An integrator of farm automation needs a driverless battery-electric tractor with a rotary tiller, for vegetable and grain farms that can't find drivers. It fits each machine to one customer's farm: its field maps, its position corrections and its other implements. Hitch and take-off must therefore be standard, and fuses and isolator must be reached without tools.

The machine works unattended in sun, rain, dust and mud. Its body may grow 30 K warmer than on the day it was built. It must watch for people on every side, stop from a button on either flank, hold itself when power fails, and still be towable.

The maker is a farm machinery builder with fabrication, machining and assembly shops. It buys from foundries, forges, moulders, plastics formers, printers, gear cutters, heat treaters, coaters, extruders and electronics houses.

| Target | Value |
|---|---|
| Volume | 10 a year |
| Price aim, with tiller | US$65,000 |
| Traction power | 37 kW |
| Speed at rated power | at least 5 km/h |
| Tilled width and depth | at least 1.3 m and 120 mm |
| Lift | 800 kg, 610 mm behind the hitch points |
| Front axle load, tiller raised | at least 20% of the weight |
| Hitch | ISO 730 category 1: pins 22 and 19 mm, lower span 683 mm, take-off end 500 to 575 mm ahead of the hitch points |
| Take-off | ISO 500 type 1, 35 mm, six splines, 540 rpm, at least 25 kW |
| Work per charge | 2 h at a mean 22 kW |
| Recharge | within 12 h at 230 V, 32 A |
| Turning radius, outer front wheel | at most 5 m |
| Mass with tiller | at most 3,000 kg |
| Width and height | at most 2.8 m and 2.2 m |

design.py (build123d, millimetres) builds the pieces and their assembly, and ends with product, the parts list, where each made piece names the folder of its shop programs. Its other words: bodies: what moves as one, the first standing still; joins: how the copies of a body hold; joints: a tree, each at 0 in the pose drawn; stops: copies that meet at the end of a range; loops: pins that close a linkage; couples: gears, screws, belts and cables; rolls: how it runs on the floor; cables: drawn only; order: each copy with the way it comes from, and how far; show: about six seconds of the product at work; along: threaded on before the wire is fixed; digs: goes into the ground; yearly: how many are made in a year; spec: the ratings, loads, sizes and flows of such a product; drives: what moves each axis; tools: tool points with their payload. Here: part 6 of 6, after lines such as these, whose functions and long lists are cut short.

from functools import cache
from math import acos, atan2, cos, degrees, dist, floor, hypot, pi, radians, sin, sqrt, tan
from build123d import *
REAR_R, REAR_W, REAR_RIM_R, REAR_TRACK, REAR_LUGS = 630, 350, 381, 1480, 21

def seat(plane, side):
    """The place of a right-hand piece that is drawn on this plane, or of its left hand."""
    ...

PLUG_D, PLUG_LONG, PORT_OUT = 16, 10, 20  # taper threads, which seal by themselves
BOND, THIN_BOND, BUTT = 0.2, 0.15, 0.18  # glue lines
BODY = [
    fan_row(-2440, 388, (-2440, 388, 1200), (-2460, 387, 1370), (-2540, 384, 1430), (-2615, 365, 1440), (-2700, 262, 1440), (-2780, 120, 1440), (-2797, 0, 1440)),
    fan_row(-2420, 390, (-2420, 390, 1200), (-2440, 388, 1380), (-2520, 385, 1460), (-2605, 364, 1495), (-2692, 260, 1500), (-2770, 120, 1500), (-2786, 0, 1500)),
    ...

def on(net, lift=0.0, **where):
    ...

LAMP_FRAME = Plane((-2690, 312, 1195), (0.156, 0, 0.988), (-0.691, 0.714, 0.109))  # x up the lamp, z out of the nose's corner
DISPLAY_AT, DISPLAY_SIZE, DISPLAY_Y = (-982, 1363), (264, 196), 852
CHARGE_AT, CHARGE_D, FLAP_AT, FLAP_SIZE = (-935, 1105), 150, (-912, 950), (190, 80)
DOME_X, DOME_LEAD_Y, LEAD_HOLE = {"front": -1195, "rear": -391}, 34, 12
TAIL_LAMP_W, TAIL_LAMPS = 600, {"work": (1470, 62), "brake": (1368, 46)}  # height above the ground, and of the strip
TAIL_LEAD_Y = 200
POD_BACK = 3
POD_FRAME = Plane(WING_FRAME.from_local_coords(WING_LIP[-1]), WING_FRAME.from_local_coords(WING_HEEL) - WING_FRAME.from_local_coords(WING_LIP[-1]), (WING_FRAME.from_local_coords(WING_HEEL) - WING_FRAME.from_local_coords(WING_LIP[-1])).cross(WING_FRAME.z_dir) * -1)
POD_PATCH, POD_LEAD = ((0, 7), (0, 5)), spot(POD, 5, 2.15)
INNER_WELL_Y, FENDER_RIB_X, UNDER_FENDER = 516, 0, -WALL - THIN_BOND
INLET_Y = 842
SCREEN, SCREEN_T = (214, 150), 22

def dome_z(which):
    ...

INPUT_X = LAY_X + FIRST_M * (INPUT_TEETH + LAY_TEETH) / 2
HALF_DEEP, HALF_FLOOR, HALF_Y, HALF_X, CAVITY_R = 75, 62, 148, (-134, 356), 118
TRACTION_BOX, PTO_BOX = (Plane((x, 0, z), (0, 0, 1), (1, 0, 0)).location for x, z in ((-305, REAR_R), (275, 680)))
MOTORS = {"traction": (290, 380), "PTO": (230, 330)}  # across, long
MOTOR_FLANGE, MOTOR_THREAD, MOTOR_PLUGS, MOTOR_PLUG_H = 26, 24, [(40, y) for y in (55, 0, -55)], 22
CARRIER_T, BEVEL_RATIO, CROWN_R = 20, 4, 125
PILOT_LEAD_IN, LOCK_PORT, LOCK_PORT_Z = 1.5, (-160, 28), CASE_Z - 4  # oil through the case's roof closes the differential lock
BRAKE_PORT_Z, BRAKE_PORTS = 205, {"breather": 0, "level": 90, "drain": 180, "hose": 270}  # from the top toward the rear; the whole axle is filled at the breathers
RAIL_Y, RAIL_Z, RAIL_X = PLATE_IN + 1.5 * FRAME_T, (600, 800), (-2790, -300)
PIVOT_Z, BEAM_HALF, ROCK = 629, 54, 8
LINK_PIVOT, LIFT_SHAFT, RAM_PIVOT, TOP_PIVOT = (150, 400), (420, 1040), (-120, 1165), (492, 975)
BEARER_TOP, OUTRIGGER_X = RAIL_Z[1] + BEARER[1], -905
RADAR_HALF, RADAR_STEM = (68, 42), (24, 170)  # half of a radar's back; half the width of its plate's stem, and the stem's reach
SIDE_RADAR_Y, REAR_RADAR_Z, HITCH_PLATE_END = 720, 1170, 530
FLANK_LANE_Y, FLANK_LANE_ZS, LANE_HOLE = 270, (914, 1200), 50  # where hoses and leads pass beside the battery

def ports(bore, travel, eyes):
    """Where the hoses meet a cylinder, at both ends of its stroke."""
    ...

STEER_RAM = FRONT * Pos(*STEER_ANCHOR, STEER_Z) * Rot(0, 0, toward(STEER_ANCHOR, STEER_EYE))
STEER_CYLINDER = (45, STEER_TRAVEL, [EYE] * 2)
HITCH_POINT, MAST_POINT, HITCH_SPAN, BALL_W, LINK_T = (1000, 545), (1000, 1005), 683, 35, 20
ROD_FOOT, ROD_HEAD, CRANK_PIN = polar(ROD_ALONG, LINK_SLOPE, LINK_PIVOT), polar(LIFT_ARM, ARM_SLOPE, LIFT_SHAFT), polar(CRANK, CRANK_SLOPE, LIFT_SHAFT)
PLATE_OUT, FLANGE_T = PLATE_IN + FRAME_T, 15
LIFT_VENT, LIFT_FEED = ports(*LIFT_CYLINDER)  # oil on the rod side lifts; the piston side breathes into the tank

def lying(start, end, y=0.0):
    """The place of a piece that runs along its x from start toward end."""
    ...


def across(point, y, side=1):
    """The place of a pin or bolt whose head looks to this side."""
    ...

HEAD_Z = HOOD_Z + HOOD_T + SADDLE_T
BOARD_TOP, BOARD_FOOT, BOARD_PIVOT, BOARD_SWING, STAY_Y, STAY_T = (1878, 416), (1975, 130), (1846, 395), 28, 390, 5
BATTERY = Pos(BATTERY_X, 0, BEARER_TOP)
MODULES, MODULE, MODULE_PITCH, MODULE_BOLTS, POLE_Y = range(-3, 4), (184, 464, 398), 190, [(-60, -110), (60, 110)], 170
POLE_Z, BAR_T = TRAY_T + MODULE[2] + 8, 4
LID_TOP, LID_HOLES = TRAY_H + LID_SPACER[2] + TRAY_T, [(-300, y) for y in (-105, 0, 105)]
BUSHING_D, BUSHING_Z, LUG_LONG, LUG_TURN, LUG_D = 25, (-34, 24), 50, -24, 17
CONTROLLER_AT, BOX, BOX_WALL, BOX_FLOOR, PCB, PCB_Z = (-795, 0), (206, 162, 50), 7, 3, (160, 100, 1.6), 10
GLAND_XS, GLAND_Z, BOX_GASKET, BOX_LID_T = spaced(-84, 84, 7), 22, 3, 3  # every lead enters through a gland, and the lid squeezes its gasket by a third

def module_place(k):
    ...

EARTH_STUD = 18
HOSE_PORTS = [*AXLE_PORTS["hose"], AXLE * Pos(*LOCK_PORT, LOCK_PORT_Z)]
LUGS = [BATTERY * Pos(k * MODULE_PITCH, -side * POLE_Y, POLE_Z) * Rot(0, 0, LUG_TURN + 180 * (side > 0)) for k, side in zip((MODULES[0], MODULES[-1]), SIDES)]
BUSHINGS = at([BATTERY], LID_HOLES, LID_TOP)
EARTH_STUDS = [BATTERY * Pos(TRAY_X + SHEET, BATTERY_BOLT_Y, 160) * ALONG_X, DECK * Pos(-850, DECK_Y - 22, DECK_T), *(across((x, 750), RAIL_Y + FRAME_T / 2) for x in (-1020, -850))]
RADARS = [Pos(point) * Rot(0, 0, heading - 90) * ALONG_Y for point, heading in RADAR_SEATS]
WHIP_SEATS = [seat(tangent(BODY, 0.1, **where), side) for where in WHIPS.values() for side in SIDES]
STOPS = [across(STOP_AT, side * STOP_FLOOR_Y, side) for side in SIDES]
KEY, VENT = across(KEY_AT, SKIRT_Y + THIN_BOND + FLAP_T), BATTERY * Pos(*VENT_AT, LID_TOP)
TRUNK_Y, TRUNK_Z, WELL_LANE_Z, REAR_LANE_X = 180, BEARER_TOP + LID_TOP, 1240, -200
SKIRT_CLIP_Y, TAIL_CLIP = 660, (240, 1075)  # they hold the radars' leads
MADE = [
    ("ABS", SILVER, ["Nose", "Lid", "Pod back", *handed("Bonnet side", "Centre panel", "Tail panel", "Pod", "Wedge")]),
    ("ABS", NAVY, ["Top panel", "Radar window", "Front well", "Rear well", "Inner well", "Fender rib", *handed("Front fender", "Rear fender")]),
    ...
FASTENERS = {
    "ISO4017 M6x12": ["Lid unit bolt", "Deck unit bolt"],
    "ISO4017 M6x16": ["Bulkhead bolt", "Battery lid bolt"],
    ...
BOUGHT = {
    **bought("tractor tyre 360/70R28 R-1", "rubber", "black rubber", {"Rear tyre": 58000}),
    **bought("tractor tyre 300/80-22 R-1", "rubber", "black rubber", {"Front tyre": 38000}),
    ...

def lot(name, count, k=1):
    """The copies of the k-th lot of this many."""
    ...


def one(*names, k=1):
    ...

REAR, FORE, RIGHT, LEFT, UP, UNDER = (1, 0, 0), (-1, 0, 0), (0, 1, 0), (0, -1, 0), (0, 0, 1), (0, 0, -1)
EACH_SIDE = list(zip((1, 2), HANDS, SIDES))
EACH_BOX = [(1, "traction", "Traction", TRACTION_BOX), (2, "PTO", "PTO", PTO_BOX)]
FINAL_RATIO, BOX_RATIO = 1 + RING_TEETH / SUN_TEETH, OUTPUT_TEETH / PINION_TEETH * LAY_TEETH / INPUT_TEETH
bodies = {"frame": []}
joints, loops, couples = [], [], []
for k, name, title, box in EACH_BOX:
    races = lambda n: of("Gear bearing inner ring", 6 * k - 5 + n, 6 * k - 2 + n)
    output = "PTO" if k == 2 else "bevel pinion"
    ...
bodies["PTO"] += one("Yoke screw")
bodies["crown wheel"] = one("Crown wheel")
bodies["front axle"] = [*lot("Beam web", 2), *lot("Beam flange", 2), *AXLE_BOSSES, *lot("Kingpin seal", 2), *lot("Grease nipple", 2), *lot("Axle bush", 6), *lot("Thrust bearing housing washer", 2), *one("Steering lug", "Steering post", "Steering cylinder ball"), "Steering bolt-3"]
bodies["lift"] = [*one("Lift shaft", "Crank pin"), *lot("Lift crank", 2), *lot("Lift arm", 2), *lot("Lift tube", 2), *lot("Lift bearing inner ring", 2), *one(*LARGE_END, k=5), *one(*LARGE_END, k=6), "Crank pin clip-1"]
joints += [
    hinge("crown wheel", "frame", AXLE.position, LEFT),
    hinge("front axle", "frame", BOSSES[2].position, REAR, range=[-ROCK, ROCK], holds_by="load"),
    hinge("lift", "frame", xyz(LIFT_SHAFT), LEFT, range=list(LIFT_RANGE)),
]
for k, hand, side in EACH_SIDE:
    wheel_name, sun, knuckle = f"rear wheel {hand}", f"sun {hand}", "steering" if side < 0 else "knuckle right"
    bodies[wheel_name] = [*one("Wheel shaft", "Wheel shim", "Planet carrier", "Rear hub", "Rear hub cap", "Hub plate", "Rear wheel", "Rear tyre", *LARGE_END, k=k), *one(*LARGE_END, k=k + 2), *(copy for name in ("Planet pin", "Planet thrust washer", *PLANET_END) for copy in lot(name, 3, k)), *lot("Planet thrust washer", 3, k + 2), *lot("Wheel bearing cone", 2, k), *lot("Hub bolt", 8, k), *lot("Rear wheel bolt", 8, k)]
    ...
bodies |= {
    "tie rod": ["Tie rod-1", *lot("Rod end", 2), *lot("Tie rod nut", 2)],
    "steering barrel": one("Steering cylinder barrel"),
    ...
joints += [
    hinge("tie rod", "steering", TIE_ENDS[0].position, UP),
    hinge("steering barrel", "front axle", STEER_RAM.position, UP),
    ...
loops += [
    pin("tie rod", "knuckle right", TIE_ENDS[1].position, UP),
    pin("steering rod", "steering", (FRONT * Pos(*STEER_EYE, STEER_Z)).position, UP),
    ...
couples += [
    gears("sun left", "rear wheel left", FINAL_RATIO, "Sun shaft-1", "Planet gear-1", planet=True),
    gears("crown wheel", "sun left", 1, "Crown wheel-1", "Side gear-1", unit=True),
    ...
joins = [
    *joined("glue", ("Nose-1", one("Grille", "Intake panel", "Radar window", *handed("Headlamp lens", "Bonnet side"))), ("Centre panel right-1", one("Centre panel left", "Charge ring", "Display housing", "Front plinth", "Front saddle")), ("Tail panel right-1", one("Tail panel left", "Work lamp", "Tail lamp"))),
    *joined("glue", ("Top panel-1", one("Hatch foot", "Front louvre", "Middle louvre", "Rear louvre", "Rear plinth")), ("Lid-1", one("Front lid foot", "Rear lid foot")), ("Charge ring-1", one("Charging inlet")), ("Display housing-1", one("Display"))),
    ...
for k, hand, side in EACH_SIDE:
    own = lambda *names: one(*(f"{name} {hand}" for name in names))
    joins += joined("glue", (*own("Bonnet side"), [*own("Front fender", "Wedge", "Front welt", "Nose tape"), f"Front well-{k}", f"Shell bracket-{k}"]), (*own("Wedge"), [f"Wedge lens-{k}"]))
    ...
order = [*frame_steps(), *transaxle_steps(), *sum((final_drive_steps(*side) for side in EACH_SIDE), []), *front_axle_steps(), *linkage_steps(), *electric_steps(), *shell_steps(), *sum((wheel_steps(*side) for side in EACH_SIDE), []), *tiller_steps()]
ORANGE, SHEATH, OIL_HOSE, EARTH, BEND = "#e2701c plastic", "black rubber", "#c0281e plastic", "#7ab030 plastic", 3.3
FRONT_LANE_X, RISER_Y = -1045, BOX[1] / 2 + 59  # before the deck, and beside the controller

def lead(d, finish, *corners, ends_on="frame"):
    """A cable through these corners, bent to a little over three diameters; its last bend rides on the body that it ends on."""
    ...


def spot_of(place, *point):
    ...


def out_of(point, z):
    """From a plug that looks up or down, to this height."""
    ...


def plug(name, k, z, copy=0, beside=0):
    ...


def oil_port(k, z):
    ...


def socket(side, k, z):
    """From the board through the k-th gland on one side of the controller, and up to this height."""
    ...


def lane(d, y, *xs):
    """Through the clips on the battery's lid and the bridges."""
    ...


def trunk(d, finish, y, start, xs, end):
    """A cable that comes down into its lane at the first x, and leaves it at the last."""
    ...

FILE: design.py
def well_lane(side, k):
    """From the k-th gland through the clips on the inner wheel well."""
    y, z, over = side * (INNER_WELL_Y - 4), WELL_LANE_Z + 7 * (k - 5), 1258 - 8 * side + 7 * (k - 4)
    return [*socket(side, k, over), (CONTROLLER_AT[0] + GLAND_XS[k], side * 410, over), (-640, side * 440, over), (-540, y, z), (60, y, z), (280, side * (440 - 20 * (k - 4)), 1380)]


def motor_end(box, which, point, out=0):
    return spot_of(box, INPUT_X + point[0], point[1], -HALF_DEEP - MOTORS[which][1] - out)


def into(place, point, way, reach):
    """The last straight to a point that is reached against this way."""
    return [spot_of(place, Vector(point) + Vector(way) * reach), spot_of(place, point)]


def from_pack(d, finish, start, hole, k):
    """Inside the battery to a terminal in its lid, and on to the disconnect unit."""
    terminal = BUSHINGS[hole]
    foot = spot_of(terminal, BUSHING_D / 2 * (1 if start[0][0] > terminal.position.X else -1), 0, POLE_Z + LUG_D / 2 - LID_TOP)
    return [lead(d, finish, *start, foot), lead(d, finish, *out_of(spot_of(terminal, 0, 0, BUSHING_Z[1]), 1467), *plug("Disconnect unit", k, 1467)[::-1])]


def earth(k, reach=0):
    return into(EARTH_STUDS[k], (0, 0, EARTH_STUD), UP, reach)


def phases(k):
    traction, pto = (motor_end(box, which, MOTOR_PLUGS[k], MOTOR_PLUG_H) for _, which, _, box in EACH_BOX)
    return [
        trunk(13, ORANGE, -369 + 22 * k, plug("Inverter", k, 1288), (-680, FRONT_LANE_X), [(FRONT_LANE_X, *traction[1:]), traction]),
        trunk(13, ORANGE, 105 + 22 * k, plug("Inverter", k + 2, 1288, 1), (-330 + 12 * k, REAR_LANE_X), [(REAR_LANE_X, *pto[1:]), pto]),
    ]


def to_nose(side, x, y, z):
    """Over the edge of the battery's lid, and through the clip on its side and the bulkhead."""
    return [(x, side * (y + 38), z + 180), (x - 50, side * (y + 38), z), (-2330, side * y, z), (-2590, side * y, z)]


def to_radar(k, z):
    """From this height down into its plug."""
    return out_of(spot_of(RADARS[k], 0, -RADAR_HALF[1], 22), z)[::-1]


def to_skirt(k, side, start):
    """Out of the lane, through the clip on the outrigger and down to a radar."""
    y, z, hanging = side * 139.5, BEARER_TOP + 4, (OUTRIGGER_X - 60, side * (SIDE_RADAR_Y + 22))
    clipped = [(OUTRIGGER_X, side * (SKIRT_CLIP_Y + off), z) for off in (-90, 50)]
    return trunk(6, SHEATH, y, [*start, (-1645, y, start[-1][2])], (-1580, -1225), [(-1180, y, 1325), (-1120, side * 330, 1325), *clipped, (*hanging, z), (*hanging, 730), *to_radar(k, 730)])


def side_leads(k, hand, side):
    pod_lamp = [spot_of(seat(POD_FRAME, side), x, side * POD_LEAD.Y, z) for x, z in ((760, -24), (POD_LEAD.X, -20), (POD_LEAD.X, POD_LEAD.Z + POD_BACK))]
    front_whip, rear_whip = (into(WHIP_SEATS[n], (0, 0, -22), UNDER, 50) for n in (k - 1, k + 1))
    brake_y = side * (PLATE_OUT + 8)
    return [
        trunk(21, ORANGE, side * 199, [*plug("Disconnect unit", -(side > 0), 1480), (-2120, side * 199, 1480)], (-1970, -700), plug("Inverter", -(side < 0), 1292, k - 1)[::-1]),
        lead(8, SHEATH, *socket(side, 7, 1245), (-650, side * 200, 1245), (-625, side * 243, 1245), *plug("Inverter", 2 - side, 1245, k - 1, -5)[::-1]),
        trunk(6, SHEATH, side * 139.5, socket(side, 0, 1284.5), (-1015,), [(-1070, side * 139.5, 1350), *into(STOPS[k - 1], (0, 0, -48), UNDER, 50)]),
        lead(5, SHEATH, *well_lane(side, 4), *pod_lamp),
        trunk(5, SHEATH, side * 146, [*plug("Navigation computer", 2 + 2 * side, 1390, beside=4), (-1670, side * 146, 1390)], (-1590, -1190), [(front_whip[0][0], side * 300, 1560), *front_whip]),
        trunk(5, SHEATH, side * 152, [*plug("Navigation computer", 2 + 2 * side, 1398, beside=-4), (-1680, side * 152, 1398)], (-1590, -960), [(-860, side * 152, 1440), (-480, side * 420, 1600), *rear_whip]),
        lead(6, SHEATH, *plug("Fuse box", 2 + 2 * side, 1386, beside=-5), *to_nose(side, -2150, 256, 1206), *into(seat(LAMP_FRAME, side), (20, 0, -74), UNDER, 20)),
        trunk(10, OIL_HOSE, brake_y, [*oil_port(-(side > 0), 1395), (-400, brake_y, 1395)], (-290, REAR_LANE_X), [(REAR_LANE_X, brake_y, 830), (REAR_LANE_X, side * BRAKE_PORT_Z, REAR_R), spot_of(HOSE_PORTS[k - 1], 0, 0, PORT_OUT)]),
    ]


def to_steering(d, finish, start, y, point):
    """Over the front bridge and through the clip under the battery, from where it hangs in a loop for the axle's swing."""
    z = RAIL_Z[1] - 12
    return lead(d, finish, *start, *lane(d, y, -930, FRONT_LANE_X), (FRONT_LANE_X + 22, y, z), (-1260, y, z), (-1480, 2 * y - 190, y + 470), *into(STEER_RAM, point, RIGHT, 140), ends_on="steering barrel")


def to_lift(d, finish, start, point):
    return lead(d, finish, *start, *into(lying(RAM_PIVOT, CRANK_PIN), point, RIGHT, start[-1][2] - RAM_PIVOT[1] - point[1]), ends_on="lift barrel")


def coolant(*corners):
    return lead(20, SHEATH, *corners)


def radiator_hose(side):
    return [(x, side * y, FLANK_LANE_ZS[0]) for x, y in ((-2635, 195), (-2635, 264), (-2400, 254), (-900, 254))]


def tail_lead(k, which):
    end = on(BODY[20:], BOND, y=TAIL_LEAD_Y, z=TAIL_LAMPS[which][0])
    return lead(5, SHEATH, *well_lane(1, k), end - (90, 0, 0), end)


# 358 V, 154 Ah: seven modules in series, on 70 mm2 to the disconnect unit's 300 A fuse and contactors; each branch has its own fuse there.
#   Traction inverter 110 A and PTO inverter 90 A on 2 x 25 mm2, hydraulic pack 17 A; the charger gives 18 A from the 230 V inlet.
#   The inlet's earth runs through the charger to a stud on the deck; straps bond deck and battery case to the frame.
#   Each inverter feeds its motor on three cores and reads its resolver.
# 12 V, 100 A: the charger's converter and the auxiliary battery. The key switch works the fuse box's main relay, and every load lies behind that.
#   Headlamps 6 A and the fan and pump 10 A hang on its relays; the controller takes 11 A.
#   The controller drives the relays, the contactors, the steering, lift, brake and differential lock valves and the rear lamps, and reads the cylinders' potentiometers.
#   It feeds the navigation computer (antennas) and the display, and talks CAN with them, the inverters, the charger and the BMS.
#   Four radars look all round. Each has its own CAN port on the navigation computer, which passes their 2 A on from a 5 A fuse in the fuse box.
# Each stop button has two contacts on four cores, and the board chains left and right into two loops, so either button opens both.
#   One loop feeds the contactors' coils and the valves (the springs then set the brakes), the other the inverters' safe torque off; the controller compares them.
# The lift cylinder pulls the cranks forward, and so only raises: with its lowering valve open the implement floats. The controller stops the take-off above 30 degrees of lift, where the cardan joints pass 20.
# Between the clips, cables that share a lane are tied together. Leads to the shell unplug at their ends, and are clipped once it is on.
cables = [
    *from_pack(LUG_D, ORANGE, into(LUGS[0], (LUG_LONG, 0, LUG_D / 2), REAR, 110)[::-1], 2, 6),
    *from_pack(LUG_D, ORANGE, into(LUGS[1], (LUG_LONG, 0, LUG_D / 2), REAR, 110)[::-1], 0, 1),
    *from_pack(10, SHEATH, [spot_of(BATTERY * module_place(MODULES[0]), 0, 0, MODULE[2] + 5)], 1, 4),
    lead(8, EARTH, *earth(0, 90)[::-1], (-1020, 235, 750), earth(2)[1]),
    lead(8, EARTH, *earth(1, 50)[::-1], (-850, 490, 1132), (-850, 490, 750), earth(3)[1]),
    lead(6, EARTH, *plug("Charger", 3, 1225), (-850, 380, 1225), *into(EARTH_STUDS[1], (0, 0, EARTH_STUD), (0, -0.2, 1), 110)),
    trunk(12, ORANGE, -181, [*plug("Disconnect unit", 2, 1500), (-2110, -181, 1500)], (-1950, -700), plug("Hydraulic pack", 0, 1287.5)[::-1]),
    trunk(12, ORANGE, 217, [*plug("Disconnect unit", 5, 1505), (-2090, 217, 1505)], (-1940, -972), plug("Charger", 1, 1287.5)[::-1]),
    lead(14, ORANGE, *plug("Charger", 4, 1250), (CHARGE_AT[0], 500, 1250), *into(across(CHARGE_AT, INLET_Y), (0, 0, -70), UNDER, 200)),
    *(cable for k in range(3) for cable in phases(k)),
    *(cable for side in EACH_SIDE for cable in side_leads(*side)),
    trunk(6, SHEATH, -298, [*plug("Inverter", 3, 1284.5, beside=5), (-670, -279, 1284.5)], (-900, -1022), [(-1022, -90, 860), motor_end(TRACTION_BOX, "traction", (-32, 90))]),
    trunk(6, SHEATH, 91, [*plug("Inverter", 1, 1284.5, 1, 5), (-420, 135, 1284.5)], (-350, -222), [(-218, 91, 1100), (-218, 91, 920), motor_end(PTO_BOX, "PTO", (-22, -85))]),
    lead(12, SHEATH, *plug("Charger", 2, 1325), (-790, 200, 1325), (-790, -260, 1375), *plug("Auxiliary battery", 1, 1375)[::-1]),
    trunk(12, SHEATH, -217, [*plug("Fuse box", 1, 1402), (-1945, -217, 1402)], (-1850, -900), [(-780, -237, 1320), *plug("Auxiliary battery", 2, 1320)[::-1]]),
    trunk(10, SHEATH, -160.5, [*plug("Fuse box", 2, 1395), (-1935, -160.5, 1395)], (-1850, -915), socket(-1, 1, 1286.5)[::-1]),
    trunk(6, SHEATH, 183, [*plug("Fuse box", 3, 1390), (-1935, 183, 1390)], (-1850, -950), [(-950, 183, 1110), (-950, 520, 1110), *into(KEY, (0, 0, -48), UNDER, 60)]),
    lead(6, SHEATH, *socket(1, 2, 1230), (-850, 190, 1230), *plug("Charger", 0, 1230)[::-1]),
    trunk(8, SHEATH, -170.5, [*plug("Disconnect unit", 3, 1495), (-2080, -170.5, 1495)], (-1960, -880), socket(-1, 2, 1285.5)[::-1]),
    trunk(8, SHEATH, 173, [*plug("Navigation computer", 2, 1432), (-1680, 173, 1432)], (-1590, -915), socket(1, 1, 1285.5)[::-1]),
    lead(8, SHEATH, *socket(-1, 6, 1276), (-660, -21, 1276), *plug("Hydraulic pack", 1, 1276)[::-1]),
    lead(6, SHEATH, *socket(1, 3, 1262), (-830, 420, 1262), *into(across(DISPLAY_AT, DISPLAY_Y - SCREEN_T - 6), (0, 0, 0), UNDER, 200)),
    tail_lead(6, "work"),
    tail_lead(5, "brake"),
    *(trunk(5, SHEATH, y, [*plug("Navigation computer", k, z, beside=5), (-1660, y, z)], (-1590, x), [(x + 50, y, 1440), *out_of((DOME_X[which], DOME_LEAD_Y, dome_z(which)), 1640)[::-1]]) for which, k, z, y, x in (("front", 1, 1418, 164, -1225), ("rear", 3, 1408, 158, -960))),
    lead(8, SHEATH, *plug("Fuse box", 0, 1400, beside=5), *to_nose(-1, -2130, 259, 1194)[:-1], (-2605, -259, 1194), (-2605, -195, 1194)),
    lead(6, SHEATH, *plug("Navigation computer", 3, 1390, beside=-6), (-1800, 290, 1390), *to_nose(1, -2130, 259, 1194), (-2590, 222, 850), (-2730, 0, 740), *to_radar(0, 740)),
    to_skirt(1, -1, plug("Navigation computer", 1, 1445, beside=-5)),
    to_skirt(2, 1, plug("Navigation computer", 2, 1445, beside=-9)),
    lead(6, SHEATH, *plug("Navigation computer", 2, 1456, beside=9), (-1630, 178, 1456), *((x, y, TRUNK_Z + 18) for x, y in ((-1570, 178), (-900, 178), (-330, 138), (-170, 138))), (-80, PLATE_OUT + 20, 1290), *((TAIL_CLIP[0] + x, PLATE_OUT + 4, TAIL_CLIP[1]) for x in (-70, 40)), (340, PLATE_OUT + 4, 1250), *to_radar(3, 1250)),
    lead(6, SHEATH, *plug("Fuse box", 4, 1412, beside=5), *plug("Navigation computer", 4, 1412, beside=-11)[::-1]),
    to_steering(6, SHEATH, [*socket(-1, 3, 1200), (-850, 64, 1200)], 64, (110, 27, 0)),
    to_lift(6, SHEATH, [*socket(-1, 5, 1225), (-720, -122, 1225), (-380, -122, 1225), *lane(6, -110, -290, -200), (0, -70, 1330)], (180, 54, 0)),
    *(to_steering(14, OIL_HOSE, [*oil_port(5 - k, 1410), (-700, 95 - 17 * k, 1410)], 95 - 17 * k, port) for k, port in enumerate(ports(*STEER_CYLINDER))),
    to_lift(14, OIL_HOSE, oil_port(1, 1450), LIFT_VENT),
    to_lift(14, OIL_HOSE, [*oil_port(2, 1425), (-395, -56, 1425), *lane(14, -140, -320, -180), (220, -270, 1130), (420, -240, 1230), (340, -100, 1360)], LIFT_FEED),
    trunk(10, OIL_HOSE, LOCK_PORT[1], [*oil_port(3, 1410), (-303, LOCK_PORT[1], 1410)], (-303, -175), [(-175, LOCK_PORT[1], 950), *into(HOSE_PORTS[2], (0, 0, PORT_OUT), UP, 50)]),
    coolant(*radiator_hose(-1), (-520, -490, 914), (-520, -490, 1110), (-520, -400, 1110)),
    coolant((-310, -340, 1140), (-235, -340, 1140), (-235, 340, 1140), (-310, 340, 1140)),
    coolant((-390, 400, 1110), (-390, 490, 1110), (-390, 490, 942), (0, 330, 942), (0, 111, 942)),
    coolant((0, -111, 942), (0, -300, 942), (-480, -300, 892), (-480, -141, 892)),
    coolant((-680, 141, 892), (-680, 254, 892), *radiator_hose(1)[::-1]),
]

WHEEL_RATIO = BOX_RATIO * BEVEL_RATIO * FINAL_RATIO

product = {
    "name": "Driverless battery farm tractor with rotary tiller",
    "yearly": 10,
    "pieces": {
        **{name: {"folder": name.lower().replace(" ", "_"), "material": material, "finish": finish} for material, finish, names in MADE for name in names},
        **{name: {"bought": size} for size, names in FASTENERS.items() for name in names},
        **BOUGHT,
    },
    "bodies": bodies,
    "joins": joins,
    "joints": joints,
    "loops": loops,
    "couples": couples,
    "stops": [{"joint": "front axle", "at": side * ROCK, "between": ["Beam flange-2", f"Rail-{k}"]} for k, _, side in EACH_SIDE] + [{"joint": "trailing board", "at": end, "between": ["Stay-1", "Stay bush-1"]} for end in (0, BOARD_SWING)],
    "rolls": {"along": list(FORE), "wheels": [[f"{end.lower()} wheel {hand}", f"{end} tyre-{k}"] for end in ("Rear", "Front") for k, hand, _ in EACH_SIDE]},
    "drives": [
        {"joint": "rear wheel left", "by": one("Traction motor stator", "Traction motor rotor"), "rated": 8000, "peak": 13000, "speed": round(3000 * 6 / WHEEL_RATIO), "brake": True},  # it drives both wheels through the differential, and the inverter holds it to the tyres' grip
        {"joint": "steering", "by": one("Steering cylinder barrel", "Steering cylinder rod"), "rated": 1500, "peak": 1900, "speed": 15},
        {"joint": "lift", "by": one("Lift cylinder barrel", "Lift cylinder rod"), "rated": 7200, "peak": 7800, "speed": 28, "brake": True},  # a load-holding valve does the brake's work
        {"joint": "PTO", "by": one("PTO motor stator", "PTO motor rotor"), "rated": 530, "peak": 900, "speed": 540 * 6},  # the ratchet clutch sets the peak
    ],
    "tools": [{"on": "Gearbox saddle-1", "at": [HITCH_POINT[0] + 610, 125, HEAD_Z], "payload_kg": 500}],  # the linkage lifts 800 kg here, of which the tiller is 300; to drive with all of it the nose needs 320 kg of weights on the rails
    "digs": [*lot("Tine left", 16), *lot("Tine right", 16), *one("Share", "Share leg"), *lot("Share screw", 2), *lot("Share nut", 2)],
    "cables": cables,
    "order": order,
    "show": [
        {"move": {"lift": 50}, "seconds": 1},
        {"move": {"steering": 30, "roll": 600}, "seconds": 1},
        {"move": {"steering": -25, "roll": 1200}, "seconds": 1},
        {"move": {"steering": 0, "lift": -10}, "seconds": 1},
        {"move": {"roll": 3200, "PTO": 1500, "lift": -10}, "seconds": 3, "steady": True},
    ],
    "spec": {"grams": 2600000, "volts": 358, "watts": 37000, "use": "vehicle, outdoor"},
}
